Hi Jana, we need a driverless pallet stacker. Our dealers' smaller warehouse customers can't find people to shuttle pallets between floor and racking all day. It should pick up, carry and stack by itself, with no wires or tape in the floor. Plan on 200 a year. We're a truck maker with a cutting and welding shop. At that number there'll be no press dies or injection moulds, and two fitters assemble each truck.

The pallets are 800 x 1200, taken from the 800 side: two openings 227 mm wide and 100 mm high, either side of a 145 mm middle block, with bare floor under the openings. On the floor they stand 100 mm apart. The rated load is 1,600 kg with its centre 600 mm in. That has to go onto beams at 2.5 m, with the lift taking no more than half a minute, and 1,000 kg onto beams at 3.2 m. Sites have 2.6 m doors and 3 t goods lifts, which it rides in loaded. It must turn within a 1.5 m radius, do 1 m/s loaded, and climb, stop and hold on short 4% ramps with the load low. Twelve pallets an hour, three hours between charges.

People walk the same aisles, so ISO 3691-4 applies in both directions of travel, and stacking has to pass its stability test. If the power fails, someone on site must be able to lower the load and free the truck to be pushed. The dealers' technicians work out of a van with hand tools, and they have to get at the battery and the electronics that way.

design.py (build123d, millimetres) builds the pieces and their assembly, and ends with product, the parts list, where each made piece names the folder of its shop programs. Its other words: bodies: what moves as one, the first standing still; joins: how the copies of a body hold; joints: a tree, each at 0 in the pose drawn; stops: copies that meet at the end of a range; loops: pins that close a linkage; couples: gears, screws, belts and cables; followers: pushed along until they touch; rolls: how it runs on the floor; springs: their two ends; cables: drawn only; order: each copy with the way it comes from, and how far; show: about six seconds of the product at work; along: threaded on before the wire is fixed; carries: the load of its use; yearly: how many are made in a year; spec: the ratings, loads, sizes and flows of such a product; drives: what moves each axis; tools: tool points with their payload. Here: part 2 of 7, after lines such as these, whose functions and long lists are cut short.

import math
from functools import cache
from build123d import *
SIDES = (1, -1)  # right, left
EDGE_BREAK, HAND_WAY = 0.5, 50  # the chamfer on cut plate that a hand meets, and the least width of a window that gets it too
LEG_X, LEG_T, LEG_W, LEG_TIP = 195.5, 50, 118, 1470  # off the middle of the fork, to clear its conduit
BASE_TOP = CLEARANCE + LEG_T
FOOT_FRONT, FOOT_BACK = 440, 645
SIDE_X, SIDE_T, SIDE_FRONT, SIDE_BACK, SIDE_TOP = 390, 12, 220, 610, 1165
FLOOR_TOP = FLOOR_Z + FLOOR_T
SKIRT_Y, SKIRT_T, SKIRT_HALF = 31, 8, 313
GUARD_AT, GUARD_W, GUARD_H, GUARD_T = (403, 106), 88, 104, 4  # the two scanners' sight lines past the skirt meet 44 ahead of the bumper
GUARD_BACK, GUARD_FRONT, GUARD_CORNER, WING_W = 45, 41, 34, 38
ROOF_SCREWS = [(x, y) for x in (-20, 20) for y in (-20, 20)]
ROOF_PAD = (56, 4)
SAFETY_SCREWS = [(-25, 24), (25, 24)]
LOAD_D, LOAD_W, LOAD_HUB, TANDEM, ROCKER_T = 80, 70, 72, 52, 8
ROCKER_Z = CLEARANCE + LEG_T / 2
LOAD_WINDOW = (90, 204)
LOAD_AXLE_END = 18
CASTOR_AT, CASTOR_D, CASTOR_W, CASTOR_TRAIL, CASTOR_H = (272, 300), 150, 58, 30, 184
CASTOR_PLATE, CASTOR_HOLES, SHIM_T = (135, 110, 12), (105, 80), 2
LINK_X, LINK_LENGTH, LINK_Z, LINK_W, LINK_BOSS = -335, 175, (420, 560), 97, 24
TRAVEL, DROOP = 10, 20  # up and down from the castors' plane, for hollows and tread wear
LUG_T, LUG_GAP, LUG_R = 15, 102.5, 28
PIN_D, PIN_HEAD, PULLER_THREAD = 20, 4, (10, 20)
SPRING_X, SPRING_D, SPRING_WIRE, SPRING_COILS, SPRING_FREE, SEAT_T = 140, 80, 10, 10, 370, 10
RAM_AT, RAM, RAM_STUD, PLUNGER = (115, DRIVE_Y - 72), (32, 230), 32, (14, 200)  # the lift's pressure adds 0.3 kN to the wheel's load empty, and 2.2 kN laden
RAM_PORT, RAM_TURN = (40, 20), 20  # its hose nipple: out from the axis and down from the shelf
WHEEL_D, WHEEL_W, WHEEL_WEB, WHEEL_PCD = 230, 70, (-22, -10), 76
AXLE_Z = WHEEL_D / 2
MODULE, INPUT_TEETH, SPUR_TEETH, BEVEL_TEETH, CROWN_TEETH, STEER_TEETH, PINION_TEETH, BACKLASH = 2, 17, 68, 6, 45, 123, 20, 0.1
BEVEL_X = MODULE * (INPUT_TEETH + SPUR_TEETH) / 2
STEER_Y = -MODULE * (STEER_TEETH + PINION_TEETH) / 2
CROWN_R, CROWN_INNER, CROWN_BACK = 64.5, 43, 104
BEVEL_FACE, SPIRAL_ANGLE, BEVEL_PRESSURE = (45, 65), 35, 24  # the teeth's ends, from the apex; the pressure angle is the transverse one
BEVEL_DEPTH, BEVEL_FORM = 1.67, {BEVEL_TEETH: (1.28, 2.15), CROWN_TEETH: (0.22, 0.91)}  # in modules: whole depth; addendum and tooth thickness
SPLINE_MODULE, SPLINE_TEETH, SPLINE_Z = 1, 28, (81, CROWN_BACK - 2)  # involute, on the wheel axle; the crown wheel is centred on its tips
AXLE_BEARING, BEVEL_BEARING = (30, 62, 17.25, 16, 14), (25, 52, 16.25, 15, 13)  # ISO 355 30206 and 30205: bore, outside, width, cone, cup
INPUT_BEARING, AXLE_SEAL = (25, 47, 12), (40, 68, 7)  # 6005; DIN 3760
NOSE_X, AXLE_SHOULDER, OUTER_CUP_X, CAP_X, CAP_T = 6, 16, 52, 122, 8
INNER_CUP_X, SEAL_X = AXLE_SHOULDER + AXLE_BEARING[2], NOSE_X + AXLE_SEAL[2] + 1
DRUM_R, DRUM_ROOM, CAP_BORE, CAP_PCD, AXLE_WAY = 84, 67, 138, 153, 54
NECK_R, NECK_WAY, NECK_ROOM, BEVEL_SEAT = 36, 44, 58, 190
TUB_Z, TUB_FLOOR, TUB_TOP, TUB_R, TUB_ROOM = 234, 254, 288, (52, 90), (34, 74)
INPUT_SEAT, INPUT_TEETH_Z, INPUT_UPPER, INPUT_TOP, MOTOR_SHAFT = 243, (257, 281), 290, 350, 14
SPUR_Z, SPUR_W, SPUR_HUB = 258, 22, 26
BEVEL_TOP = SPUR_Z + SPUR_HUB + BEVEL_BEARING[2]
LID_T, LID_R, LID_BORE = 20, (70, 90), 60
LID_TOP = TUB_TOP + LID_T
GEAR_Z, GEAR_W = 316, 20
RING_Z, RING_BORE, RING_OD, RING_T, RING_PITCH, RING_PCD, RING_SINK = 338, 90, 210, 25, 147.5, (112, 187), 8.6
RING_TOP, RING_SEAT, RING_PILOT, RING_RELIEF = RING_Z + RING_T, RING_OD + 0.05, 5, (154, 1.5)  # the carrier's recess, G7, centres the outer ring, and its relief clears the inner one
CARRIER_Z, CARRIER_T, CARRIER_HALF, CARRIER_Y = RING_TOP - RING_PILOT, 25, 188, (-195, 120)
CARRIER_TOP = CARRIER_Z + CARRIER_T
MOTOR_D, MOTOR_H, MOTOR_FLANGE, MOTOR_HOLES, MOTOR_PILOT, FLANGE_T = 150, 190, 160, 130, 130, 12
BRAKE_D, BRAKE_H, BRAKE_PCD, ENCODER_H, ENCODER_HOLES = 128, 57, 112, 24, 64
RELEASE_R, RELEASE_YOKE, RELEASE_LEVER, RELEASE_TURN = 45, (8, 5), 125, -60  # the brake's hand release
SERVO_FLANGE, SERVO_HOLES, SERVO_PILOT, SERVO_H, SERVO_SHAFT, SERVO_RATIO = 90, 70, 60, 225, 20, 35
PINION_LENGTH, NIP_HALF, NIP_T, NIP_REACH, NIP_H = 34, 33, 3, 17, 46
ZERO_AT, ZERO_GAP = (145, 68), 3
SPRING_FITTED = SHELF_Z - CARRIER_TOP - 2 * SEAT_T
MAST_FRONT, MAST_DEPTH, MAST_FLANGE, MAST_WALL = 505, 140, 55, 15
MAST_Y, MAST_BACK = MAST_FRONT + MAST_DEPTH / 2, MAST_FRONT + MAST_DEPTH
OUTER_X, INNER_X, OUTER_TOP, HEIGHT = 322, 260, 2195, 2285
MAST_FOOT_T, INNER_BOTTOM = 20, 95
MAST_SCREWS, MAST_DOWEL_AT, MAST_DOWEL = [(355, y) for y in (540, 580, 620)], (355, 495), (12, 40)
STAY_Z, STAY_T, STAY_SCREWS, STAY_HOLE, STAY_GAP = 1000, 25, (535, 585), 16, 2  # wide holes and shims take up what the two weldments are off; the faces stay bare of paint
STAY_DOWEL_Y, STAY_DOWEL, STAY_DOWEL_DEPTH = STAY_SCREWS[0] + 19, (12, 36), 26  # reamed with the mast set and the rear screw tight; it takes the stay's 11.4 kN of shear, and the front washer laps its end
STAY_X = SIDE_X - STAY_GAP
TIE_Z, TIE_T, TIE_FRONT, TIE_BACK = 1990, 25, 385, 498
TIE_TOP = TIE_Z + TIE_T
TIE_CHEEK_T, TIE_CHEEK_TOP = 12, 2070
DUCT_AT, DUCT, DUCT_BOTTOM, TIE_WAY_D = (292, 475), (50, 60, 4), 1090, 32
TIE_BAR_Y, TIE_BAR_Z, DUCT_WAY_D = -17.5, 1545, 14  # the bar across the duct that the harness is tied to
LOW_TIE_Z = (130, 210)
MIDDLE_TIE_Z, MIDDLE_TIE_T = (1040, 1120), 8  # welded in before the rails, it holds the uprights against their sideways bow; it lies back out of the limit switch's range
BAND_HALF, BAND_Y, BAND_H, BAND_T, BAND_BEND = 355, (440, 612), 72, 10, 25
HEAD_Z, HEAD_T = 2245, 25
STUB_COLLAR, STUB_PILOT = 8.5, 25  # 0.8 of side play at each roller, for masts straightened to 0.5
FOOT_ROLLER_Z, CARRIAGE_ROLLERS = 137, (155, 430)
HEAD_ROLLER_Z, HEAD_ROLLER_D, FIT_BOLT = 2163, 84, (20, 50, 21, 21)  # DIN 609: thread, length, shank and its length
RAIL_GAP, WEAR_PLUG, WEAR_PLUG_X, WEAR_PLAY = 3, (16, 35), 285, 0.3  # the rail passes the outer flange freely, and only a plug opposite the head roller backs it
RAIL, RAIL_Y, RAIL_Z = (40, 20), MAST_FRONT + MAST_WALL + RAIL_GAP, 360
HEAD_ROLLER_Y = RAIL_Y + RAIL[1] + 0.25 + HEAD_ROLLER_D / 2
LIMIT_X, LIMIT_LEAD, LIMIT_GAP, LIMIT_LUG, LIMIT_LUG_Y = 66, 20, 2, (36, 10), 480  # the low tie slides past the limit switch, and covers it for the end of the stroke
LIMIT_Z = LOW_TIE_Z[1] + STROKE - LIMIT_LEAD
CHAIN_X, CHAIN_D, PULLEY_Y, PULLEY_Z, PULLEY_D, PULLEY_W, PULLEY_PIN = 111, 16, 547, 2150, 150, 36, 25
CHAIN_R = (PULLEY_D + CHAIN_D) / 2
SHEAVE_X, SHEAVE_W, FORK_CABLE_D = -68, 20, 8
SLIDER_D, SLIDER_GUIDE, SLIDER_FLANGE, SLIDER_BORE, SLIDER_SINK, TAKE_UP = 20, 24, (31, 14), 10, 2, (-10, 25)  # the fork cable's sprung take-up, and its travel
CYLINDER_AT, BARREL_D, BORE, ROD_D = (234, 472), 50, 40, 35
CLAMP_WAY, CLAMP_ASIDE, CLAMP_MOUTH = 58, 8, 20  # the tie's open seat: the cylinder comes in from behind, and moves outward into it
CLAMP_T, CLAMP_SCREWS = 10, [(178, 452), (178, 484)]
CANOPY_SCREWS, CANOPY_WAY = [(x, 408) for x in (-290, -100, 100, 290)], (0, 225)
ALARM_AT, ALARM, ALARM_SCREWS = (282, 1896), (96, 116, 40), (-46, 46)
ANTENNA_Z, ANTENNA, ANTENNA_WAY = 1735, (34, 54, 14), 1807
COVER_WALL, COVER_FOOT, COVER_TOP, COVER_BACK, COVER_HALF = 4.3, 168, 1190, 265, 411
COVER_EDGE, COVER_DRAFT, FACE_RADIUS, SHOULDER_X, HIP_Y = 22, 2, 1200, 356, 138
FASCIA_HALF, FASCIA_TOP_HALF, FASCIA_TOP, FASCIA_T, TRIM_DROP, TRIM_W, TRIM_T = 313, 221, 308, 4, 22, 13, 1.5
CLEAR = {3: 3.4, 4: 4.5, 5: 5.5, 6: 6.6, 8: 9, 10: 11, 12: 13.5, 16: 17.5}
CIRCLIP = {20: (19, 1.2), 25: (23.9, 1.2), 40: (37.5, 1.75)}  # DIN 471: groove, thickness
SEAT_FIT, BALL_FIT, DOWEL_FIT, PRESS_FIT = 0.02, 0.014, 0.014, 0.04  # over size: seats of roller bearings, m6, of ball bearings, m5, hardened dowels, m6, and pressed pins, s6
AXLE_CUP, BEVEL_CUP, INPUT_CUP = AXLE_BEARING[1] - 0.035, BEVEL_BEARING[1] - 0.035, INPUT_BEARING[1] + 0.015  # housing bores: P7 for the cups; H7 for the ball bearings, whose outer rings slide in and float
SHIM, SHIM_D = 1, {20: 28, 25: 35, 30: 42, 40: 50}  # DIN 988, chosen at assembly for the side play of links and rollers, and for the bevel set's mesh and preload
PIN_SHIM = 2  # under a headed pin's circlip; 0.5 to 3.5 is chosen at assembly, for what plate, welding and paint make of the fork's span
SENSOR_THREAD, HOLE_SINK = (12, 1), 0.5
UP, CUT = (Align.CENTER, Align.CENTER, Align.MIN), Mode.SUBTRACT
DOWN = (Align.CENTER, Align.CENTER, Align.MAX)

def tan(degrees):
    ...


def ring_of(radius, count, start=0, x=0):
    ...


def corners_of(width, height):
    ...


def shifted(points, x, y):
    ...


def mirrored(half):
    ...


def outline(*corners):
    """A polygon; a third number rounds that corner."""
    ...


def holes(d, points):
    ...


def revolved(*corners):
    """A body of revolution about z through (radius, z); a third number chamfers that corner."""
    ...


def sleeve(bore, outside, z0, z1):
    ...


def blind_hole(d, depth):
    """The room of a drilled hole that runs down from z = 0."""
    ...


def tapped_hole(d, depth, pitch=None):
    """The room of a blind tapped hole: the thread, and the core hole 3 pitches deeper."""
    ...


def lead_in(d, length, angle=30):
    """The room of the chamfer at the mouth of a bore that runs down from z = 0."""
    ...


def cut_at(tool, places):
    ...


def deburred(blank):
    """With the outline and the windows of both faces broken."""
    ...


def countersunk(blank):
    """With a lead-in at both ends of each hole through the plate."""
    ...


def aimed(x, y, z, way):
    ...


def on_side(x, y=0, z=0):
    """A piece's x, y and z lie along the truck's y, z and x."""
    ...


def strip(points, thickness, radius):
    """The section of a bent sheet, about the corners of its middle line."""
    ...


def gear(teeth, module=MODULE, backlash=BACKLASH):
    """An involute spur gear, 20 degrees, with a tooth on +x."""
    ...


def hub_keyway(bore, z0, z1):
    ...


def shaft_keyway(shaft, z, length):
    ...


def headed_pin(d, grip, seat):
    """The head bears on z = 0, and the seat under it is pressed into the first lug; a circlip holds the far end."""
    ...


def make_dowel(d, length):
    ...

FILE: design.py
def rolled(shape, y, thickness):
    """A sheet rolled to the curve of the face, its front at y, with square edges; shape is its outline in x and z, whose x is scaled down toward the curve's centre."""
    centre, radius = SKIRT_Y + FACE_RADIUS, SKIRT_Y + FACE_RADIUS - y
    chord = math.sqrt(FACE_RADIUS ** 2 - SKIRT_HALF ** 2)
    with BuildPart() as sheet:
        for depth in (radius + 5, chord - 40):
            with BuildSketch(Plane.XZ.offset(depth - centre)):
                Polygon(*[(u * depth / chord, v) for u, v in shape], align=None)
        loft(ruled=True)
        with Locations(Pos(0, centre) * Rot(0, 0, 90)):
            add(sleeve(2 * (radius - thickness), 2 * radius, 0, COVER_TOP), mode=Mode.INTERSECT)
    return sheet.part


def skirt_blank():
    with BuildPart() as skirt:
        add(rolled(mirrored([(SKIRT_HALF, FLOOR_TOP), (SKIRT_HALF, COVER_FOOT + 20), (FASCIA_TOP_HALF + 10, FASCIA_TOP + 8)]), SKIRT_Y, SKIRT_T))
    return skirt.part


@cache
def make_skirt():
    with BuildPart() as skirt:
        add(skirt_blank())
        chamfer(skirt.edges().filter_by(Axis.Z), EDGE_BREAK)
    return skirt.part


def guard_place(side):
    """On the floor plate, with -y looking out over the corner."""
    return Pos(side * GUARD_AT[0], GUARD_AT[1], FLOOR_TOP) * Rot(0, 0, side * 45)


@cache
def make_scanner_guard():
    t, r = GUARD_T, GUARD_W / 2
    with BuildPart() as guard:
        with BuildSketch(Plane.YZ):
            add(strip([(-GUARD_FRONT, t / 2), (GUARD_BACK + t / 2, t / 2), (GUARD_BACK + t / 2, GUARD_H - t / 2), (-GUARD_FRONT, GUARD_H - t / 2)], t, t))
        extrude(amount=r, both=True)
        with BuildSketch():
            add(outline(*mirrored([(r, -GUARD_FRONT, GUARD_CORNER), (r, GUARD_BACK + 2 * t)])))
        extrude(amount=GUARD_H, mode=Mode.INTERSECT)
        with BuildSketch(Plane.XZ.offset(-GUARD_BACK)):
            holes_at = shifted(SAFETY_SCREWS, 0, t)
            with Locations(*holes_at):
                Circle(CLEAR[5] / 2)
            with Locations((0, 50)):
                Circle(10)
        extrude(amount=-t, mode=CUT)
        cut_at(sleeve(0, CLEAR[4], GUARD_H - t, GUARD_H), ROOF_SCREWS)
    return guard.part


@cache
def make_roof_pad():
    """It doubles the guard's roof over the scanner's optics."""
    width, t = ROOF_PAD
    with BuildPart() as pad:
        with BuildSketch():
            RectangleRounded(width, width, 8)
            holes(4, ROOF_SCREWS)
        extrude(amount=t)
    return pad.part


@cache
def make_guard_wing():
    """It closes the corner between the guard's back and the skirt, out of the scanner's field."""
    with BuildPart() as wing:
        with BuildSketch():
            add(outline(*mirrored([(WING_W / 2, 0), (WING_W / 2, GUARD_H, 3)])))
        extrude(amount=GUARD_T)
    return wing.part


@cache
def make_safety_scanner():
    with BuildPart() as scanner:
        with BuildSketch():
            add(outline(*mirrored([(40, -40, 30), (40, GUARD_BACK - 5)])))
        extrude(amount=54)
        with Locations((0, GUARD_BACK - 5, 8)):
            Box(70, 10, 46, align=UP)
        with Locations((0, 0, 54)):
            add(revolved((0, 0), (27, 0), (34, 26), (37, 26), (37, 36, 3), (0, 36)))
        cut_at(tapped_hole(5, 10), [aimed(x, GUARD_BACK, z, (0, 1, 0)) for x, z in SAFETY_SCREWS])
    return scanner.part


# Load wheels and castors

ROCKER_HOLES = [(s * TANDEM, LOAD_D / 2 - ROCKER_Z) for s in SIDES]


def rocker_blank():
    drop = LOAD_D / 2 - ROCKER_Z
    with BuildPart() as rocker:
        with BuildSketch():
            add(outline(*mirrored([(TANDEM + 18, drop - 17, 15), (TANDEM + 18, drop + 15, 15), (18, 21, 20)])))
            holes(LOAD_AXLE_END, ROCKER_HOLES)
            holes(PIN_D + 3, [(0, 0)])
        extrude(amount=ROCKER_T)
    return rocker.part


@cache
def make_rocker():
    return countersunk(rocker_blank())


@cache
def make_load_axle():
    end, seat, r = LOAD_HUB / 2 + ROCKER_T, LOAD_HUB / 2, (LOAD_AXLE_END + PRESS_FIT) / 2
    return revolved((0, -end), (r, -end, 0.5), (r, -seat), (9.99, -seat), (9.99, seat), (r, seat), (r, end, 0.5), (0, end))


@cache
def make_rocker_pin():
    with BuildPart() as pin:
        add(revolved((0, -LEG_W / 2), (9.98, -LEG_W / 2, 1), (9.98, LEG_W / 2, 1), (0, LEG_W / 2)))
        with Locations(Pos(0, 0, (LEG_W + LOAD_WINDOW[0]) / 4) * Rot(90, 0, 0)):
            Cylinder(3, PIN_D, mode=CUT)
    return pin.part


@cache
def make_tread(d, width, thickness):
    with BuildPart() as tread:
        add(sleeve(d - 2 * thickness, d, -width / 2, width / 2))
        fillet(tread.edges().filter_by(GeomType.CIRCLE).group_by(SortBy.RADIUS)[-1], thickness / 3)
    return tread.part


@cache
def make_load_wheel_core():
    """The steel core with the outer rings of its two 6204 bearings."""
    w = LOAD_W / 2
    return revolved((14.35, -w), (30, -w), (30, w), (14.35, w), (14.35, w - 14), (13, w - 14), (13, 14 - w), (14.35, 14 - w))


@cache
def make_load_wheel_bearings():
    """The inner rings with the tube between them."""
    w, inner = LOAD_HUB / 2, LOAD_W / 2 - 13.9
    return revolved((10, -w), (14.3, -w), (14.3, -inner), (12, -inner), (12, inner), (14.3, inner), (14.3, w), (10, w))


@cache
def make_castor_plate():
    """The top face lies on z = 0; the swivel race hangs under it."""
    length, width, t = CASTOR_PLATE
    with BuildPart() as plate:
        with BuildSketch():
            RectangleRounded(length, width, 12)
            holes(CLEAR[10], corners_of(*CASTOR_HOLES))
        extrude(amount=-t)
        add(revolved((0, -t), (40, -t), (40, -t - 3), (43, -t - 5), (40, -t - 7), (40, -t - 9), (0, -t - 9)))
    return plate.part


@cache
def make_castor_fork():
    t, axle, half = CASTOR_PLATE[2], CASTOR_D / 2 - CASTOR_H, CASTOR_W / 2 + 3
    with BuildPart() as fork:
        add(revolved((0, -t - 9.1), (40.1, -t - 9.1), (40.1, -t - 7.05), (43.15, -t - 5), (40.1, -t - 2.95), (40.1, -t - 1), (50, -t - 1), (50, -t - 16), (0, -t - 16)))
        with BuildSketch(Plane.YZ.offset(half), Plane.YZ.offset(-half - 7)):
            add(outline((-30, -t - 16), (30, -t - 16), (CASTOR_TRAIL + 26, axle - 20, 18), (CASTOR_TRAIL - 18, axle - 20, 14)))
        extrude(amount=7)
        with Locations(on_side(0, CASTOR_TRAIL, axle)):
            Cylinder(10, 2 * half)
            with Locations((0, 0, half + 9), (0, 0, -half - 9)):
                Cylinder(13, 4)
    return fork.part


@cache
def make_castor_wheel():
    w, hub, rim = CASTOR_W / 2, CASTOR_W / 2 + 2.9, CASTOR_D / 2 - 12
    with BuildPart() as wheel:
        add(revolved((10.03, -hub), (28, -hub), (29, -5), (rim - 8, -5), (rim - 6, -w), (rim, -w), (rim, w), (rim - 6, w), (rim - 8, 5), (29, 5), (28, hub), (10.03, hub)))
        add(make_tread(CASTOR_D, CASTOR_W, 12))
    return wheel.part


@cache
def make_castor_shim():
    with BuildPart() as shim:
        with BuildSketch():
            RectangleRounded(*CASTOR_PLATE[:2], 12)
            holes(CLEAR[10], corners_of(*CASTOR_HOLES))
        extrude(amount=SHIM_T)
    return shim.part


# Suspension

def link_blank(width):
    with BuildPart() as link:
        with BuildSketch():
            with Locations((0, 0), (LINK_LENGTH, 0)):
                Circle(LINK_BOSS)
            Rectangle(LINK_LENGTH, LINK_BOSS, align=(Align.MIN, Align.CENTER))
            fillet(vertices().filter_by(lambda v: abs(abs(v.Y) - LINK_BOSS / 2) < 0.01), 15)
            holes(PIN_D + 3, [(0, 0), (LINK_LENGTH, 0)])
        extrude(amount=width)
    return link.part


@cache
def make_link():
    return countersunk(link_blank(LINK_W))


LINK_SPAN = LUG_GAP + 2 * LUG_T
LINK_GRIP = LINK_SPAN + PIN_SHIM + 0.2


def link_pin_blank():
    return headed_pin(PIN_D, LINK_GRIP, LUG_T)


@cache
def make_link_pin():
    """A puller draws it by the thread in its head."""
    with BuildPart() as pin:
        add(link_pin_blank())
        cut_at(tapped_hole(*PULLER_THREAD), [aimed(0, 0, -PIN_HEAD, (0, 0, -1))])
    return pin.part


SERVO_SCREWS = shifted(corners_of(SERVO_HOLES, SERVO_HOLES), 0, STEER_Y)
FIXTURE_SCREWS = mirrored([(105, 95)])  # hold the carrier on the mill


def carrier_plate_blank():
    front, back = CARRIER_Y
    with BuildPart() as plate:
        with BuildSketch():
            add(outline(*mirrored([(60, front, 15), (CARRIER_HALF, -85, 20), (CARRIER_HALF, 90, 20), (120, back, 20)])))
            Circle(MOTOR_PILOT / 2, mode=CUT)
            holes(SERVO_PILOT, [(0, STEER_Y)])
            holes(8, corners_of(MOTOR_HOLES, MOTOR_HOLES))
            holes(6, SERVO_SCREWS + FIXTURE_SCREWS)
            holes(16, [(SPRING_X, 0)])
            holes(SENSOR_THREAD[0], [ZERO_AT])
        extrude(amount=CARRIER_T)
    return plate.part


@cache
def make_carrier_plate():
    with BuildPart() as plate:
        add(carrier_plate_blank())
        Cylinder(RING_SEAT / 2, RING_PILOT, align=UP, mode=CUT)
        Cylinder(RING_RELIEF[0] / 2, RING_PILOT + RING_RELIEF[1], align=UP, mode=CUT)
        cut_at(lead_in(RING_SEAT, 1), [aimed(0, 0, 0, (0, 0, -1))])
        cut_at(sleeve(0, 8, RING_PILOT, CARRIER_T), ring_of(RING_PCD[1] / 2, 12))
    return plate.part


@cache
def make_carrier_cheek():
    x = LINK_X + LINK_LENGTH
    with BuildPart() as cheek:
        with BuildSketch():
            add(outline((x - LUG_R + 4, CARRIER_TOP), (x + 65, CARRIER_TOP), (x + LUG_R, LINK_Z[1] + LUG_R, 22), (x - LUG_R + 4, LINK_Z[1] + LUG_R, 22)))
            holes(PIN_D, [(x, z) for z in LINK_Z])
        extrude(amount=LUG_T)
    return cheek.part


@cache
def make_spring_seat():
    """The spigots of the two seats guide the spring, and meet at the top of the wheel's travel."""
    top, spigot = SEAT_T + (SPRING_FITTED - TRAVEL) / 2, SPRING_D / 2 - SPRING_WIRE - 3
    return revolved((CLEAR[16] / 2, 0), (SPRING_D / 2 - 1, 0, 1), (SPRING_D / 2 - 1, SEAT_T, 1), (spigot, SEAT_T), (spigot, top, 3), (CLEAR[16] / 2, top))


@cache
def make_drive_spring():
    # 30 N/mm: 2.5 kN as fitted and 1.9 at full droop; the coil is drawn as its envelope
    return sleeve(SPRING_D - 2 * SPRING_WIRE, SPRING_D, 0, SPRING_FITTED)


DROP_ROD = 470  # reaches through the shelf with the spring free, so that its nuts draw the spring in and let it out


@cache
def make_drop_rod():
    return revolved((0, -DROP_ROD), (8, -DROP_ROD, 1), (8, 0, 1), (0, 0))


@cache
def make_traction_ram():
    """It hangs from the shelf by its stud. With the spring it puts 3.7 kN on the wheel empty, which leaves 2.4 kN on each castor, and 5.6 kN laden."""
    (d, length), bore, (out, down) = RAM, PLUNGER[0] / 2 + 0.03, RAM_PORT
    with BuildPart() as ram:
        add(revolved((0, RAM_STUD), (8, RAM_STUD, 1), (8, 0), (d / 2, 0, 1), (d / 2, -length, 2), (bore, -length), (bore, -2 * down), (0, -2 * down)))
        with BuildSketch(on_side(0, 0, -down)):
            RegularPolygon(8.5, 6, major_radius=False)
        extrude(amount=d / 2 + 8)
        with Locations(on_side(0, 0, -down)):
            Cylinder(6, out, align=UP)
    return ram.part


@cache
def make_ram_plunger():
    d, length = PLUNGER
    return revolved((0, 0), (d / 2, 0, 2), (d / 2, length, 1), (0, length))


# Gearbox. The lid, the steering gear's hub and the threads through the lid are set with liquid sealant, which is not drawn

LID_SCREWS = [ring_of(82, 1, a, BEVEL_X)[0] for a in (25, 70, 115, -25, -70, -115)] + [ring_of(43, 1, a)[0] for a in (145, -145)]
LID_DOWELS = [(BEVEL_X + 82, 0), (-43, 0)]
DOWEL_SLIP, DOWEL_SLOT = 6.02, (8, 13)  # the dowel by the input pinion locates the lid; the far one clocks it in a slot, so long and deep, that takes up their distance
SLOT_PILOT = 5.5  # lets air and sealant out of the slot
CAP_SCREWS, DRAIN_AT = ring_of(CAP_PCD / 2, 6), (0, -52)
FILLER_AT, FILLER_WALL, PLUG_RING = (170, 16, 266), 15, (10.2, 14, 1)  # the oil stands up to this plug, so that the spur wheel dips in it
DRUM_PROFILE = [(44, NOSE_X), (48, 40), (DRUM_R, 72), (DRUM_R, CAP_X)]
ROOM_PROFILE = [(AXLE_WAY / 2, OUTER_CUP_X + 14), (40, OUTER_CUP_X + 16), (DRUM_ROOM, 82)]
HOUSING_MOUTHS = {  # place, bore and length of each lead-in, by the side it is cut from
    "top": [(Pos(0, 0, TUB_FLOOR), INPUT_CUP, 1), (Pos(BEVEL_X, 0, BEVEL_SEAT + 17), BEVEL_CUP, 2)],
    "cap": [(on_side(CAP_X, 0, AXLE_Z), CAP_BORE, 2), (on_side(OUTER_CUP_X + 15, 0, AXLE_Z), AXLE_CUP, 1.5)],
    "nose": [(aimed(NOSE_X, 0, AXLE_Z, (-1, 0, 0)), AXLE_SEAL[1], 1), (aimed(SEAL_X, 0, AXLE_Z, (-1, 0, 0)), AXLE_CUP, 1)],
}
LID_FLANK = Rot(0, 0, math.degrees(math.acos((LID_R[0] - LID_R[1]) / BEVEL_X)))
AIRWAY_D, AIRWAY_LENGTH, AIRWAY_ASIDE, VENT_FACE = 5, 34, -13, (16, 1)  # from the lid's underside, 27 above the oil and out of the spur wheel's throw, to its edge
VENT_PORT = LID_FLANK * on_side(LID_R[0] - VENT_FACE[1], AIRWAY_ASIDE, LID_T / 2)
VENT_INTAKE = LID_FLANK * aimed(LID_R[0] - VENT_FACE[1] - AIRWAY_LENGTH, AIRWAY_ASIDE, 0, (0, 0, -1))


def egg(radii):
    """The outline round the input pinion and the spur wheel."""
    small, large = radii
    turn = math.acos((small - large) / BEVEL_X)
    a, b = (small * math.cos(turn), small * math.sin(turn)), (BEVEL_X + large * math.cos(turn), large * math.sin(turn))
    with BuildSketch() as sketch:
        with BuildLine():
            ThreePointArc(a, (-small, 0), (a[0], -a[1]))
            Line((a[0], -a[1]), (b[0], -b[1]))
            ThreePointArc((b[0], -b[1]), (BEVEL_X + large, 0), b)
            Line(b, a)
        make_face()
    return sketch.sketch


@cache
def housing_body():
    """The casting's outside, parted at y = 0."""
    with BuildPart() as body:
        for z, less in ((TUB_Z - 2, 12), (TUB_FLOOR + 8, 0), (TUB_TOP, 0)):
            with BuildSketch(Plane.XY.offset(z)):
                add(egg([r - less for r in TUB_R]))
        loft(ruled=True)
        with BuildSketch(Plane.YZ):
            add(outline(*mirrored([(0, TUB_Z), (100, TUB_Z + 100 * tan(2)), (100, TUB_TOP)])))
        extrude(amount=200, both=True, mode=Mode.INTERSECT)
        with Locations((BEVEL_X, 0, 0)):
            add(revolved((0, AXLE_Z), (NECK_R, AXLE_Z), (NECK_R, TUB_Z - 16), (NECK_R + 22, TUB_Z + 6), (0, TUB_Z + 6)))
        with Locations(on_side(0, 0, AXLE_Z)):
            add(revolved((0, NOSE_X), *DRUM_PROFILE, (0, CAP_X)))
    return body.part


@cache
def housing_room(beyond):
    """The sand core; it runs so far beyond the three mouths."""
    with BuildPart() as room:
        with Locations(on_side(0, 0, AXLE_Z)):
            add(revolved((0, NOSE_X - beyond), (AXLE_WAY / 2, NOSE_X - beyond), *ROOM_PROFILE, (DRUM_ROOM, CAP_X + beyond), (0, CAP_X + beyond)))
        with Locations((BEVEL_X, 0, 0)):
            add(revolved((0, AXLE_Z + 45), (NECK_WAY / 2, AXLE_Z + 45), (NECK_WAY / 2, BEVEL_SEAT + 14), (NECK_ROOM / 2, BEVEL_SEAT + 18), (NECK_ROOM / 2, TUB_FLOOR + 1), (0, TUB_FLOOR + 1)))
        with BuildSketch(Plane.XY.offset(TUB_FLOOR)):
            add(egg(TUB_ROOM))
        extrude(amount=TUB_TOP + beyond - TUB_FLOOR)
    return room.part


@cache
def make_gear_housing():
    with BuildPart() as housing:
        add(housing_body())
        add(housing_room(1), mode=CUT)
        with Locations(on_side(0, 0, AXLE_Z)):
            add(sleeve(0, AXLE_SEAL[1], 0, SEAL_X), mode=CUT)
            add(sleeve(0, AXLE_CUP, 0, INNER_CUP_X), mode=CUT)
            add(sleeve(0, AXLE_CUP, OUTER_CUP_X, 80), mode=CUT)
            add(sleeve(0, CAP_BORE, CAP_X - CAP_T - 1, CAP_X), mode=CUT)
        cut_at(sleeve(0, BEVEL_CUP, BEVEL_SEAT, TUB_FLOOR), [(BEVEL_X, 0, 0)])
        add(sleeve(0, INPUT_CUP, INPUT_SEAT, TUB_FLOOR + 1), mode=CUT)
        add(sleeve(0, 37, INPUT_SEAT - 1, INPUT_SEAT), mode=CUT)
        for mouth, bore, length in sum(HOUSING_MOUTHS.values(), []):
            cut_at(lead_in(bore, length), [mouth])
        cut_at(tapped_hole(8, 16), [(x, y, TUB_TOP) for x, y in LID_SCREWS])
        cut_at(blind_hole(6, 14), [(x, y, TUB_TOP) for x, y in LID_DOWELS])
        cut_at(tapped_hole(6, 14), [on_side(CAP_X, u, AXLE_Z + v) for u, v in CAP_SCREWS])
        for room in (sleeve(0, 18, 0, 8), sleeve(0, 10, -FILLER_WALL, 0)):
            cut_at(room, [on_side(*FILLER_AT)])
    return housing.part


def gearbox_lid_blank(thickness=LID_T):
    with BuildPart() as lid:
        with BuildSketch():
            add(egg(LID_R))
            Circle(LID_BORE / 2, mode=CUT)
        extrude(amount=thickness)
    return lid.part


@cache
def make_gearbox_lid():
    """Faced on both sides: it closes the oil bath, and its thickness sets the input pinion's end float."""
    with BuildPart() as lid:
        add(gearbox_lid_blank())
        cut_at(sleeve(0, 8, 0, LID_T), ring_of(RING_PCD[0] / 2, 12, 15))
        cut_at(sleeve(0, DOWEL_SLIP, 0, LID_T), LID_DOWELS[1:])
        cut_at(sleeve(0, SLOT_PILOT, 0, LID_T), LID_DOWELS[:1])
        with BuildSketch():
            with Locations(LID_DOWELS[0]):
                SlotOverall(DOWEL_SLOT[0], DOWEL_SLIP)
        extrude(amount=DOWEL_SLOT[1], mode=CUT)
        with Locations(*[(x, y, LID_T) for x, y in LID_SCREWS]):
            CounterBoreHole(CLEAR[8] / 2, 7, 9)
        for room in (sleeve(0, BEVEL_CUP, TUB_TOP - BEVEL_TOP, 0), lead_in(BEVEL_CUP, 1)):
            cut_at(room, [aimed(BEVEL_X, 0, 0, (0, 0, -1))])
        for room in (sleeve(0, VENT_FACE[0], 0, 2), tapped_hole(10, 9, 1), blind_hole(AIRWAY_D, AIRWAY_LENGTH)):
            cut_at(room, [VENT_PORT])
        cut_at(blind_hole(AIRWAY_D, LID_T / 2 + 3), [VENT_INTAKE])
    return lid.part


CAP_GROOVE = CAP_BORE / 2 - 1.6


@cache
def make_gearbox_cap():
    r = CAP_BORE / 2 - 0.03
    with BuildPart() as cap:
        add(revolved((0, -CAP_T), (r, -CAP_T, 1), (r, -5.5), (CAP_GROOVE, -5.5), (CAP_GROOVE, -2.8), (r, -2.8), (r, 0), (DRUM_R, 0), (DRUM_R, CAP_T, 1), (0, CAP_T)))
        with Locations(*CAP_SCREWS):
            Hole(CLEAR[6] / 2)
        with Locations(DRAIN_AT):
            Hole(5)
    return cap.part


@cache
def make_screw_plug(d, length):
    with BuildPart() as plug:
        add(revolved((0, -length), (d / 2, -length, 0.7), (d / 2, 0), (d / 2 + 2, 0), (d / 2 + 2, 3, 0.5), (0, 3)))
        with BuildSketch(Plane.XY.offset(3)):
            RegularPolygon(d / 4, 6, major_radius=False)
        extrude(amount=-5, mode=CUT)
    return plug.part


SPUR_KEY, MOTOR_KEY, SERVO_KEY = (25, SPUR_Z + 13, 20), (MOTOR_SHAFT, 333, 25), (SERVO_SHAFT, GEAR_Z + 16, 28)  # shaft, middle, length
BRAKE_KEY = (20, CARRIER_TOP + MOTOR_H + 19, 14)
ENCODER_KEY = (10, CARRIER_TOP + MOTOR_H + BRAKE_H + ENCODER_H / 2, 16)


CROWN_HUB = OUTER_CUP_X + AXLE_BEARING[2] + SHIM

def wheel_axle_blank():
    """The neck before the spline is the hob's run-out."""
    web, seat, tips, neck, (start, end) = WHEEL_WEB[1], (AXLE_BEARING[0] + SEAT_FIT) / 2, (AXLE_BEARING[0] - 0.04) / 2, 12.7, SPLINE_Z
    return revolved((0, web - 10), (22.48, web - 10, 1), (22.48, web), (49, web, 0.5), (49, web + 12, 0.5), (20, web + 12), (20, AXLE_SHOULDER, 1), (seat, AXLE_SHOULDER), (seat, CROWN_HUB - SHIM), (tips, CROWN_HUB - 0.5),
                    (tips, CROWN_HUB), (neck, CROWN_HUB), (neck, start), (tips, start), (tips, end, 0.5), (11.3, end), (11.3, CROWN_BACK + 1), (12.5, CROWN_BACK + 1), (12.5, CROWN_BACK + 9, 1), (0, CROWN_BACK + 9))


@cache
def make_wheel_axle():
    with BuildPart() as axle:
        add(wheel_axle_blank())
        cut_at(sleeve(0, 10, WHEEL_WEB[1], WHEEL_WEB[1] + 12), ring_of(WHEEL_PCD / 2, 5))
        with BuildSketch(Plane.XY.offset(SPLINE_Z[0])):
            Circle(AXLE_BEARING[0] / 2 + 1)
            add(gear(SPLINE_TEETH, SPLINE_MODULE), mode=CUT)
        extrude(amount=SPLINE_Z[1] - SPLINE_Z[0], mode=CUT)
    return axle.part


@cache
def make_axle_nut():
    """KMK 5, M25 x 1.5."""
    with BuildPart() as nut:
        add(revolved((12.5, 0), (19, 0), (19, 9, 2), (12.5, 9)))
        with PolarLocations(19, 4):
            Box(4, 5, 18, mode=CUT)
    return nut.part


@cache
def make_drive_wheel_centre():
    w, rim, (a, b) = WHEEL_W / 2, WHEEL_D / 2 - 20, WHEEL_WEB
    with BuildPart() as centre:
        add(revolved((22.5, a), (rim - 12, a), (rim - 8, -w), (rim, -w), (rim, w), (rim - 7, w), (rim - 12, b), (22.5, b)))
        with Locations(*ring_of(WHEEL_PCD / 2, 5)):
            Hole(CLEAR[10] / 2)
    return centre.part


def bevel_cone(teeth, height=0):
    """The half angle of the cone that lies so many modules above a bevel gear's pitch cone, in radians."""
    span = math.hypot(BEVEL_TEETH, CROWN_TEETH)
    return math.asin(teeth / span) + 2 * height / span


def bevel_root(teeth):
    return math.tan(bevel_cone(teeth, BEVEL_FORM[teeth][0] - BEVEL_DEPTH))


def bevel_tooth(teeth, hand):
    """Spherical involutes along a logarithmic spiral. The apex is the origin, and the middle of the tooth lies toward +x."""
    (addendum, thickness), (toe, heel), cone = BEVEL_FORM[teeth], BEVEL_FACE, bevel_cone(teeth)
    base, wind = math.asin(math.sin(cone) * math.cos(math.radians(BEVEL_PRESSURE))), hand * tan(SPIRAL_ANGLE) / math.sin(cone)
    involute = lambda g: math.acos(math.cos(g) / math.cos(base)) / math.sin(base) - math.acos(math.tan(base) / math.tan(g)) if g > base else 0
    ray = lambda g, a: Vector(math.sin(g) * math.cos(a), math.sin(g) * math.sin(a), math.cos(g))
    levels = [bevel_cone(teeth, addendum - (BEVEL_DEPTH + 0.1) * k / 7) for k in range(8)]
    flanks = [[ray(g, s * (thickness / teeth + involute(cone) - involute(g)) - wind * math.log(math.cos(g - cone))) for g in levels] for s in SIDES]
    sections = []
    for reach in (toe + (heel - toe) * k / 5 for k in range(6)):
        right, left = ([p * (reach / p.dot(ray(cone, 0))) for p in flank] for flank in flanks)
        wire = Wire([Edge.make_spline(right), Edge.make_line(right[-1], left[-1]), Edge.make_spline(left[::-1]), Edge.make_line(left[0], right[0])])
        sections.append(wire.rotate(Axis.Z, math.degrees(wind * math.log(2 * reach / (toe + heel)))))
    return Solid.make_loft(sections)


@cache
def make_crown_wheel():
    root, bore = lambda r: (r, BEVEL_X + r / bevel_root(CROWN_TEETH)), AXLE_BEARING[0]
    with BuildPart() as crown:
        add(revolved((0, CROWN_HUB), (23, CROWN_HUB), (23, CROWN_BACK - 9), (CROWN_INNER, CROWN_BACK - 9), root(CROWN_INNER), root(CROWN_R), (CROWN_R, CROWN_BACK, 1), (0, CROWN_BACK)))
        add(sleeve(0, bore + 0.1, CROWN_HUB, SPLINE_Z[0]), mode=CUT)
        with BuildSketch(Plane.XY.offset(SPLINE_Z[0])):
            add(gear(SPLINE_TEETH, SPLINE_MODULE, backlash=0))
            Circle(SPLINE_MODULE * (SPLINE_TEETH / 2 - 1))
        extrude(amount=CROWN_BACK - SPLINE_Z[0], mode=CUT)
        with Locations(*[Pos(0, 0, BEVEL_X) * Rot(0, 0, 90 + 360 * (k + 0.5) / CROWN_TEETH) for k in range(CROWN_TEETH)]):
            add(bevel_tooth(CROWN_TEETH, -1))
    return crown.part


@cache
def make_bevel_shaft():
    root, seat = lambda z: (z * bevel_root(BEVEL_TEETH), AXLE_Z + z), BEVEL_SEAT + BEVEL_BEARING[2] + SHIM
    fit = (BEVEL_BEARING[0] + SEAT_FIT) / 2
    with BuildPart() as shaft:
        add(revolved((0, AXLE_Z + CROWN_INNER), root(CROWN_INNER), root(BEVEL_FACE[1]), (fit, BEVEL_SEAT - 4), (fit, seat), (16, seat), (16, SPUR_Z - SHIM), (fit, SPUR_Z - SHIM),
                     (fit, BEVEL_TOP - 1.5, 1), (0, BEVEL_TOP - 1.5)))
        shaft_keyway(*SPUR_KEY)
        with Locations(*[Pos(0, 0, AXLE_Z) * Rot(0, 0, 360 * k / BEVEL_TEETH - 180 / SPUR_TEETH) for k in range(BEVEL_TEETH)]):
            add(bevel_tooth(BEVEL_TEETH, 1))
    return shaft.part


def tip_radius(teeth):
    return MODULE * (teeth + 2) / 2


def toothed(blank, teeth, z0, z1):
    """The blank's hub within a toothed rim."""
    with BuildPart() as wheel:
        add(blank(-2.75 * MODULE))
        add(Solid.extrude(gear(teeth).moved(Pos(0, 0, z0)).make_holes([Wire.make_circle(tip_radius(teeth) - 3 * MODULE, Plane.XY.offset(z0))]), (0, 0, z1 - z0)))
    return wheel.part


def spur_wheel_blank(rim=0):
    r = tip_radius(SPUR_TEETH) + rim
    return revolved((12.5, 0, 0.5), (r, 0), (r, SPUR_W), (20, SPUR_W), (20, SPUR_HUB, 0.5), (12.5, SPUR_HUB, 0.5))


@cache
def make_spur_wheel():
    with BuildPart() as wheel:
        add(toothed(spur_wheel_blank, SPUR_TEETH, 0, SPUR_W))
        hub_keyway(25, 0, SPUR_HUB)
    return wheel.part


INPUT_BORE_Z, INPUT_HOLLOW, CAP_SQUEEZE = 315, 20, 0.3  # the hollow lets the broach through, and a rubber cap closes it


def input_pinion_blank(rim=0):
    r, (low, high), shoulder = tip_radius(INPUT_TEETH) + rim, INPUT_TEETH_Z, INPUT_SEAT + INPUT_BEARING[2]
    seat = (INPUT_BEARING[0] + BALL_FIT) / 2
    return revolved((INPUT_HOLLOW / 2, INPUT_SEAT), (seat, INPUT_SEAT, 0.5), (seat, shoulder), (14.2, shoulder), (14.2, low), (r, low), (r, high), (14.2, high), (14.2, INPUT_UPPER), (seat, INPUT_UPPER), (seat, INPUT_TOP, 1),
                    (MOTOR_SHAFT / 2, INPUT_TOP, 0.5), (MOTOR_SHAFT / 2, INPUT_BORE_Z), (INPUT_HOLLOW / 2, INPUT_BORE_Z - (INPUT_HOLLOW - MOTOR_SHAFT) / 2 / tan(59)))


@cache
def make_input_pinion():
    with BuildPart() as pinion:
        add(toothed(input_pinion_blank, INPUT_TEETH, *INPUT_TEETH_Z))
        hub_keyway(MOTOR_SHAFT, INPUT_BORE_Z - 5, INPUT_TOP)
    return pinion.part


STEER_SPIGOTS = [(LID_BORE - 0.04, TUB_TOP + 1, LID_TOP), (RING_BORE - 0.04, RING_Z, RING_Z + 8)]  # diameter, from and to: in the lid, and in the slewing ring


def steering_gear_blank(rim=0):
    """Its hub carries the input pinion's upper bearing and seal."""
    r, top, seat = tip_radius(STEER_TEETH) + rim, GEAR_Z + GEAR_W, INPUT_UPPER + INPUT_BEARING[2] + 0.2
    (lower, foot, _), (upper, _, head) = STEER_SPIGOTS
    return revolved((INPUT_CUP / 2, foot, 0.5), (lower / 2, foot, 1), (lower / 2, LID_TOP), (75, LID_TOP), (75, GEAR_Z), (r, GEAR_Z), (r, top), (66, top), (66, RING_Z),
                    (upper / 2, RING_Z), (upper / 2, head, 1), (20, head, 0.5), (20, seat), (INPUT_CUP / 2, seat))


@cache
def make_steering_gear():
    with BuildPart() as wheel:
        add(toothed(steering_gear_blank, STEER_TEETH, GEAR_Z, GEAR_Z + GEAR_W))
        cut_at(sleeve(0, CLEAR[8], LID_TOP, RING_Z), ring_of(RING_PCD[0] / 2, 12, 15))
    return wheel.part


def steering_pinion_blank(rim=0):
    r = tip_radius(PINION_TEETH) + rim
    return revolved((SERVO_SHAFT / 2, 0, 0.3), (r, 0), (r, GEAR_W + 2), (17, GEAR_W + 2), (17, PINION_LENGTH, 0.5), (SERVO_SHAFT / 2, PINION_LENGTH, 0.5))


@cache
def make_steering_pinion():
    with BuildPart() as pinion:
        add(toothed(steering_pinion_blank, PINION_TEETH, 0, GEAR_W + 2))
        hub_keyway(SERVO_SHAFT, 0, PINION_LENGTH)
    return pinion.part


@cache
def make_pinion_guard():
    """It closes in on the steering gear to 5 mm at both sides of the mesh."""
    x = NIP_HALF + NIP_T / 2
    with BuildPart() as guard:
        with BuildSketch():
            add(strip([(-x, NIP_REACH), (-x, -x), (x, -x), (x, NIP_REACH)], NIP_T, NIP_T))
        extrude(amount=NIP_H)
    return guard.part


@cache
def make_slewing_ring(outer):
    """The outer ring is screwed from below, the inner one from above; the V is the rollers' track."""
    p, mid, hand = RING_PITCH / 2 + 0.1 * outer, RING_T / 2, 1 if outer else -1
    edge = RING_OD / 2 - 0.015 if outer else RING_BORE / 2
    with BuildPart() as ring:
        add(revolved((p, 0), (edge, 0, 1), (edge, RING_T, 1), (p, RING_T), (p, mid + 7), (p + 7, mid), (p, mid - 7)))
        with Locations(*[aimed(x, y, 0 if outer else RING_T, (0, 0, -hand)) for x, y in ring_of(RING_PCD[outer] / 2, 12, 0 if outer else 15)]):
            CounterBoreHole(CLEAR[8] / 2, 7, RING_SINK)
    return ring.part


BRAKE_SCREWS = ring_of(BRAKE_PCD / 2, 3, 90)
ENCODER_SCREWS = [(s * ENCODER_HOLES / 2, 0) for s in SIDES]


@cache
def make_traction_motor():
    with BuildPart() as motor:
        with BuildSketch():
            RectangleRounded(MOTOR_FLANGE, MOTOR_FLANGE, 15)
            holes(CLEAR[8], corners_of(MOTOR_HOLES, MOTOR_HOLES))
        extrude(amount=FLANGE_T)
        Cylinder(MOTOR_PILOT / 2 - 0.02, 4, align=DOWN)
        add(revolved((0, 0), (MOTOR_D / 2, 0), (MOTOR_D / 2, 35), (MOTOR_D / 2 - 6, 35), (MOTOR_D / 2 - 6, MOTOR_H - 30), (MOTOR_D / 2, MOTOR_H - 30), (MOTOR_D / 2, MOTOR_H, 4), (0, MOTOR_H)))
        with Locations((0, 0, 35)):
            with PolarLocations(MOTOR_D / 2 - 5, 24):
                Box(9, 4, MOTOR_H - 65, align=UP)
        with Locations((0, -MOTOR_D / 2, MOTOR_H - 22)):
            Box(84, 26, 36)  # terminals U, V, W
        add(revolved((0, -4), (10.05, -4), (10.05, 30), (40.3, 30), (40.3, MOTOR_H - 30), (10.05, MOTOR_H - 30), (10.05, MOTOR_H), (0, MOTOR_H)), mode=CUT)
        cut_at(tapped_hole(6, 16), [(x, y, MOTOR_H) for x, y in BRAKE_SCREWS])
    return motor.part


@cache
def make_traction_rotor():
    z, brake = CARRIER_TOP, CARRIER_TOP + MOTOR_H + 34
    with BuildPart() as rotor:
        add(revolved((0, INPUT_BORE_Z + 3), (MOTOR_SHAFT / 2 - 0.01, INPUT_BORE_Z + 3, 0.7), (MOTOR_SHAFT / 2 - 0.01, INPUT_TOP + 2), (10, INPUT_TOP + 2), (10, z + 30.1), (40, z + 30.1), (40, z + MOTOR_H - 30.1),
                     (10, z + MOTOR_H - 30.1), (10, brake, 0.5), (5, brake), (5, z + MOTOR_H + BRAKE_H + ENCODER_H + 8, 0.5), (0, z + MOTOR_H + BRAKE_H + ENCODER_H + 8)))
        shaft_keyway(*MOTOR_KEY)
        shaft_keyway(*BRAKE_KEY)
        shaft_keyway(*ENCODER_KEY)
    return rotor.part


@cache
def make_brake_body():
    """Flange, armature plate and coil body, held apart by three sleeves. Lifting the lever draws the armature off by two bolts; it springs back."""
    (width, t), yoke_z = RELEASE_YOKE, BRAKE_H + 1
    with BuildPart() as brake:
        add(sleeve(40, BRAKE_D, 0, 9))
        add(revolved((20, 18.2), (BRAKE_D / 2, 18.2), (BRAKE_D / 2, BRAKE_H, 2), (20, BRAKE_H)))
        with Locations(*BRAKE_SCREWS):
            Cylinder(5, 20, align=UP)
            Cylinder(CLEAR[6] / 2, BRAKE_H, align=UP, mode=CUT)
        cut_at(tapped_hole(3, 8), [(x, y, BRAKE_H) for x, y in ENCODER_SCREWS])
        with BuildSketch(Plane.XY.offset(yoke_z)):  # yoke and lever are drawn at rest, in one with the body
            SlotArc(Edge.make_circle(RELEASE_R, start_angle=180, end_angle=360), width)
            with PolarLocations((RELEASE_R + RELEASE_LEVER) / 2, 1, RELEASE_TURN):
                SlotOverall(RELEASE_LEVER - RELEASE_R, 1.5 * width)
        extrude(amount=t)
        with BuildSketch(Plane.XY.offset(BRAKE_H)):
            with Locations(*mirrored([(RELEASE_R, 0)])):
                RegularPolygon(width / 2 + 1, 6, major_radius=False)
        extrude(amount=t + 4)
    return brake.part


@cache
def make_brake_disc():
    with BuildPart() as disc:
        add(revolved((10, 9.1), (48, 9.1), (48, 18.1), (17, 18.1), (17, 29), (10, 29)))
        hub_keyway(20, 9, 29)
    return disc.part


@cache
def make_encoder_case():
    with BuildPart() as case:
        with BuildSketch():
            SlotOverall(ENCODER_HOLES + 12, 14)
            holes(CLEAR[3], ENCODER_SCREWS)
        extrude(amount=2)
        add(revolved((0, 0), (25, 0), (25, ENCODER_H, 2), (0, ENCODER_H)))
        add(revolved((0, 0), (8.05, 0), (8.05, 4), (15, 4), (15, 8), (8.05, 8), (8.05, ENCODER_H), (0, ENCODER_H)), mode=CUT)
    return case.part


@cache
def make_encoder_hub():
    """The key drives it; the set screw, in threadlocker, only takes up the play."""
    with BuildPart() as hub:
        add(revolved((5, 0), (8, 0), (8, 4.1), (14.9, 4.1), (14.9, 7.9), (8, 7.9), (8, ENCODER_H + 8), (5, ENCODER_H + 8)))
        cut_at(sleeve(0, 3, -8, 0), [on_side(0, 0, ENCODER_H + 4)])
        hub_keyway(ENCODER_KEY[0], 0, ENCODER_H + 8)
    return hub.part


@cache
def make_set_screw(d, length):
    with BuildPart() as screw:
        add(revolved((0, -length), (d / 2, -length, d / 8), (d / 2, 0), (0, 0)))
        with BuildSketch():
            RegularPolygon(d / 4, 6, major_radius=False)
        extrude(amount=-0.4 * d, mode=CUT)
    return screw.part


SERVO_NOSE = CARRIER_TOP - GEAR_Z - PINION_LENGTH - 1


@cache
def make_steering_motor():
    with BuildPart() as motor:
        with BuildSketch():
            RectangleRounded(SERVO_FLANGE, SERVO_FLANGE, 8)
            holes(CLEAR[6], corners_of(SERVO_HOLES, SERVO_HOLES))
        extrude(amount=FLANGE_T)
        add(revolved((0, -SERVO_NOSE), (SERVO_PILOT / 2 - 0.02, -SERVO_NOSE, 1), (SERVO_PILOT / 2 - 0.02, 0), (39, 0), (39, 90), (0, 90)))
        with BuildSketch(Plane.XY.offset(90)):
            RectangleRounded(62, 62, 8)
        extrude(amount=SERVO_H - 120)
        with Locations((0, 0, SERVO_H - 30)):
            Cylinder(28, 30, align=UP)
        with Locations((36, 0, SERVO_H - 55)):
            Box(14, 24, 40)  # plugs for power and encoder
        add(revolved((0, -SERVO_NOSE), (12.55, -SERVO_NOSE), (12.55, 15), (25, 15), (25, 25), (0, 25)), mode=CUT)
    return motor.part


@cache
def make_steering_shaft():
    r, (groove, clip), low, top = SERVO_SHAFT / 2, CIRCLIP[SERVO_SHAFT], GEAR_Z - 1, CARRIER_TOP + 15
    with BuildPart() as shaft:
        add(revolved((0, low - 4), (r, low - 4, 0.5), (r, low - clip - 0.1), (groove / 2, low - clip - 0.1), (groove / 2, low), (r, low), (r, low + PINION_LENGTH), (12.5, low + PINION_LENGTH), (12.5, top + 0.1),
                     (24.9, top + 0.1), (24.9, top + 9.9), (0, top + 9.9)))
        shaft_keyway(*SERVO_KEY)
    return shaft.part


# Mast

def upright(length, hole, y, z):
    """A rolled channel with its back on x = 0, its flanges toward -x, and the hole for a roller's stub."""
    with BuildPart() as channel:
        with BuildSketch():
            Rectangle(MAST_FLANGE, MAST_DEPTH, align=(Align.MAX, Align.CENTER))
            with Locations((-MAST_WALL, 0)):
                Rectangle(MAST_FLANGE, MAST_DEPTH - 2 * MAST_WALL, align=(Align.MAX, Align.CENTER), mode=CUT)
        extrude(amount=length)
        with Locations(on_side(0, y, z)):
            Cylinder(hole / 2, MAST_WALL, align=DOWN, mode=CUT)
    return channel.part


OUTER_LENGTH, INNER_LENGTH = OUTER_TOP - BASE_TOP - MAST_FOOT_T, HEAD_Z - INNER_BOTTOM
HEAD_BOLT_AT = {side: (side * (HEAD_ROLLER_Y - MAST_Y), HEAD_ROLLER_Z - BASE_TOP - MAST_FOOT_T) for side in SIDES}
WEAR_PLUG_AT = {side: (WEAR_PLUG_X - OUTER_X, -side * MAST_DEPTH / 2, HEAD_BOLT_AT[side][1]) for side in SIDES}


@cache
def make_outer_upright(side):
    with BuildPart() as channel:
        add(upright(OUTER_LENGTH, FIT_BOLT[2], *HEAD_BOLT_AT[side]))
        cut_at(sleeve(0, WEAR_PLUG[0], 0, MAST_WALL), [aimed(*WEAR_PLUG_AT[side], (0, side, 0))])
    return channel.part


@cache
def make_inner_upright():
    return upright(INNER_LENGTH, STUB_PILOT, 0, FOOT_ROLLER_Z - INNER_BOTTOM)


@cache
def make_mast_rail():
    with BuildPart() as rail:
        Box(*RAIL, HEAD_Z - RAIL_Z, align=UP)
    return rail.part


@cache
def make_mast_foot():
    """The foot roller comes down into its notch."""
    inner, web = OUTER_X - MAST_FLANGE - 3, OUTER_X - MAST_WALL + 1
    front, back = MAST_FRONT + MAST_WALL + 5, MAST_BACK - MAST_WALL - 5
    with BuildPart() as foot:
        with BuildSketch():
            add(outline((inner, 465, 5), (SIDE_X - 10, 465, 10), (SIDE_X - 10, FOOT_BACK, 10), (inner, FOOT_BACK), (inner, back), (web, back, 5), (web, front, 5), (inner, front)))
            holes(CLEAR[16], MAST_SCREWS)
            holes(MAST_DOWEL[0], [MAST_DOWEL_AT])
        extrude(amount=MAST_FOOT_T)
    return foot.part


@cache
def make_mast_stay():
    """Its front corner leads it in between the side plates."""
    with BuildPart() as stay:
        with BuildSketch():
            add(outline((OUTER_X, MAST_FRONT + 5), (STAY_X - 5, MAST_FRONT + 5), (STAY_X, MAST_FRONT + 15), (STAY_X, SIDE_BACK - 5), (OUTER_X, MAST_BACK - 10)))
        extrude(amount=STAY_T)
        cut_at(tapped_hole(12, 24), [on_side(STAY_X, y, STAY_T / 2) for y in STAY_SCREWS])
        cut_at(blind_hole(STAY_DOWEL[0], STAY_DOWEL_DEPTH), [on_side(STAY_X, STAY_DOWEL_Y, STAY_T / 2)])
    return stay.part


@cache
def make_stay_shim():
    """Cut in 1 to 4 mm, and chosen at assembly."""
    first, last = STAY_SCREWS
    with BuildPart() as shim:
        with BuildSketch():
            with Locations(((first + last) / 2, 0)):
                RectangleRounded(last - first + 36, STAY_T + 10, 4)
            holes(STAY_HOLE, [(y, 0) for y in (*STAY_SCREWS, STAY_DOWEL_Y)])
        extrude(amount=STAY_GAP)
    return shim.part


@cache
def make_stay_dowel():
    """A puller draws it by the thread in its outer end."""
    d, length = STAY_DOWEL
    with BuildPart() as dowel:
        add(make_dowel(d + DOWEL_FIT, length))
        cut_at(tapped_hole(6, 12), [(0, 0, length)])
    return dowel.part


ANCHOR_Y, STRAND_Y = PULLEY_Y - CHAIN_R, PULLEY_Y + CHAIN_R


def mast_tie_blank():
    """It holds the tops of the cylinders, the chains' dead ends and the canopy."""
    flange, (x, y) = OUTER_X - MAST_FLANGE, CYLINDER_AT
    inboard, outboard = x - CLAMP_ASIDE - CLAMP_WAY / 2, x + CLAMP_MOUTH
    with BuildPart() as tie:
        with BuildSketch():
            add(outline(*mirrored([(OUTER_X + 18, TIE_FRONT, 25), (OUTER_X + 18, MAST_Y, 8), (OUTER_X, MAST_Y), (OUTER_X, MAST_FRONT), (flange, MAST_FRONT), (flange, TIE_BACK)])))
            holes(BARREL_D + 0.6, mirrored([CYLINDER_AT]))
            holes(CLAMP_WAY, mirrored([(x - CLAMP_ASIDE, y)]))
            with Locations(*mirrored([((inboard + outboard) / 2, y)])):
                Rectangle(outboard - inboard, CLAMP_WAY, align=(Align.CENTER, Align.MIN), mode=CUT)
            holes(CLEAR[16], mirrored([(CHAIN_X, ANCHOR_Y)]))
            holes(TIE_WAY_D, [DUCT_AT])
            holes(SLIDER_D + 0.25, [(SHEAVE_X, ANCHOR_Y)])
            holes(10, CANOPY_SCREWS)
            holes(8, mirrored(CLAMP_SCREWS))
        extrude(amount=TIE_T)
    return tie.part


@cache
def make_mast_tie():
    return deburred(mast_tie_blank())


@cache
def make_tie_cheek():
    """It spreads the tie's load over the upright's web."""
    back = MAST_BACK - 5
    with BuildPart() as cheek:
        with BuildSketch():
            add(outline((MAST_FRONT, TIE_TOP), (MAST_Y, TIE_TOP), (MAST_Y, TIE_Z), (back, TIE_Z, 8), (back, TIE_CHEEK_TOP, 8), (MAST_FRONT, TIE_CHEEK_TOP, 8)))
        extrude(amount=TIE_CHEEK_T)
    return cheek.part


@cache
def make_cylinder_clamp():
    """A jaw on the mast tie that closes the barrel's seat. Turned over, it is the left one."""
    (x, y), back, front = CYLINDER_AT, CLAMP_SCREWS[0][0] - 14, CLAMP_SCREWS[0][1] - 14
    with BuildPart() as jaw:
        with BuildSketch():
            add(outline((back, front, 6), (x - 6, front, 3), (x - 6, y), (x - 17, y), (x - 17, TIE_BACK, 3), (back, TIE_BACK, 6)))
            holes(BARREL_D + 0.4, [CYLINDER_AT])
            holes(CLEAR[8], CLAMP_SCREWS)
        extrude(amount=CLAMP_T)
    return jaw.part


@cache
def make_switch_lug():
    width, t = LIMIT_LUG
    with BuildPart() as lug:
        with BuildSketch():
            add(outline(*mirrored([(width / 2, -width / 2, 10), (width / 2, TIE_Z - LIMIT_Z)])))
            Circle(SENSOR_THREAD[0] / 2, mode=CUT)
        extrude(amount=t)
    return lug.part


@cache
def make_cable_duct():
    width, depth, wall = DUCT
    with BuildPart() as duct:
        with BuildSketch():
            RectangleRounded(width, depth, 2 * wall)
            RectangleRounded(width - 2 * wall, depth - 2 * wall, wall, mode=CUT)
        extrude(amount=TIE_Z - DUCT_BOTTOM)
        with BuildSketch(Plane.XZ.offset(depth / 2)):
            with Locations((0, ALARM_AT[1] - DUCT_BOTTOM), (0, ANTENNA_WAY - DUCT_BOTTOM)):
                Circle(DUCT_WAY_D / 2)
            with Locations(*[(0, ALARM_AT[1] + v - DUCT_BOTTOM) for v in ALARM_SCREWS]):
                Circle(2)
        extrude(amount=-wall, mode=CUT)
        with Locations(on_side(0, TIE_BAR_Y, TIE_BAR_Z - DUCT_BOTTOM)):
            Cylinder(CLEAR[4] / 2, width, mode=CUT)
    return duct.part


def inner_tie_blank(levels, thickness):
    with BuildPart() as tie:
        with BuildSketch():
            add(outline(*mirrored([(INNER_X - MAST_FLANGE, z) for z in levels])))
        extrude(amount=thickness)
    return tie.part


@cache
def make_low_tie():
    return deburred(inner_tie_blank(LOW_TIE_Z, MAST_WALL))


@cache
def make_middle_tie():
    return deburred(inner_tie_blank(MIDDLE_TIE_Z, MIDDLE_TIE_T))


def head_plate_blank():
    half, front = BAND_HALF - BAND_T, BAND_Y[0] + BAND_T
    with BuildPart() as plate:
        with BuildSketch():
            add(outline(*mirrored([(half, front, BAND_BEND + 2), (half, BAND_Y[1] - 8), (INNER_X + 10, MAST_BACK + 4, 10)])))
            holes(CLEAR[12], mirrored([CYLINDER_AT]))
        extrude(amount=HEAD_T)
    return plate.part


@cache
def make_head_plate():
    return deburred(head_plate_blank())


def head_band_blank():
    x, y = BAND_HALF - BAND_T / 2, BAND_Y[0] + BAND_T / 2
    with BuildPart() as band:
        with BuildSketch():
            add(strip([(-x, BAND_Y[1]), (-x, y), (x, y), (x, BAND_Y[1])], BAND_T, BAND_BEND))
        extrude(amount=BAND_H)
    return band.part
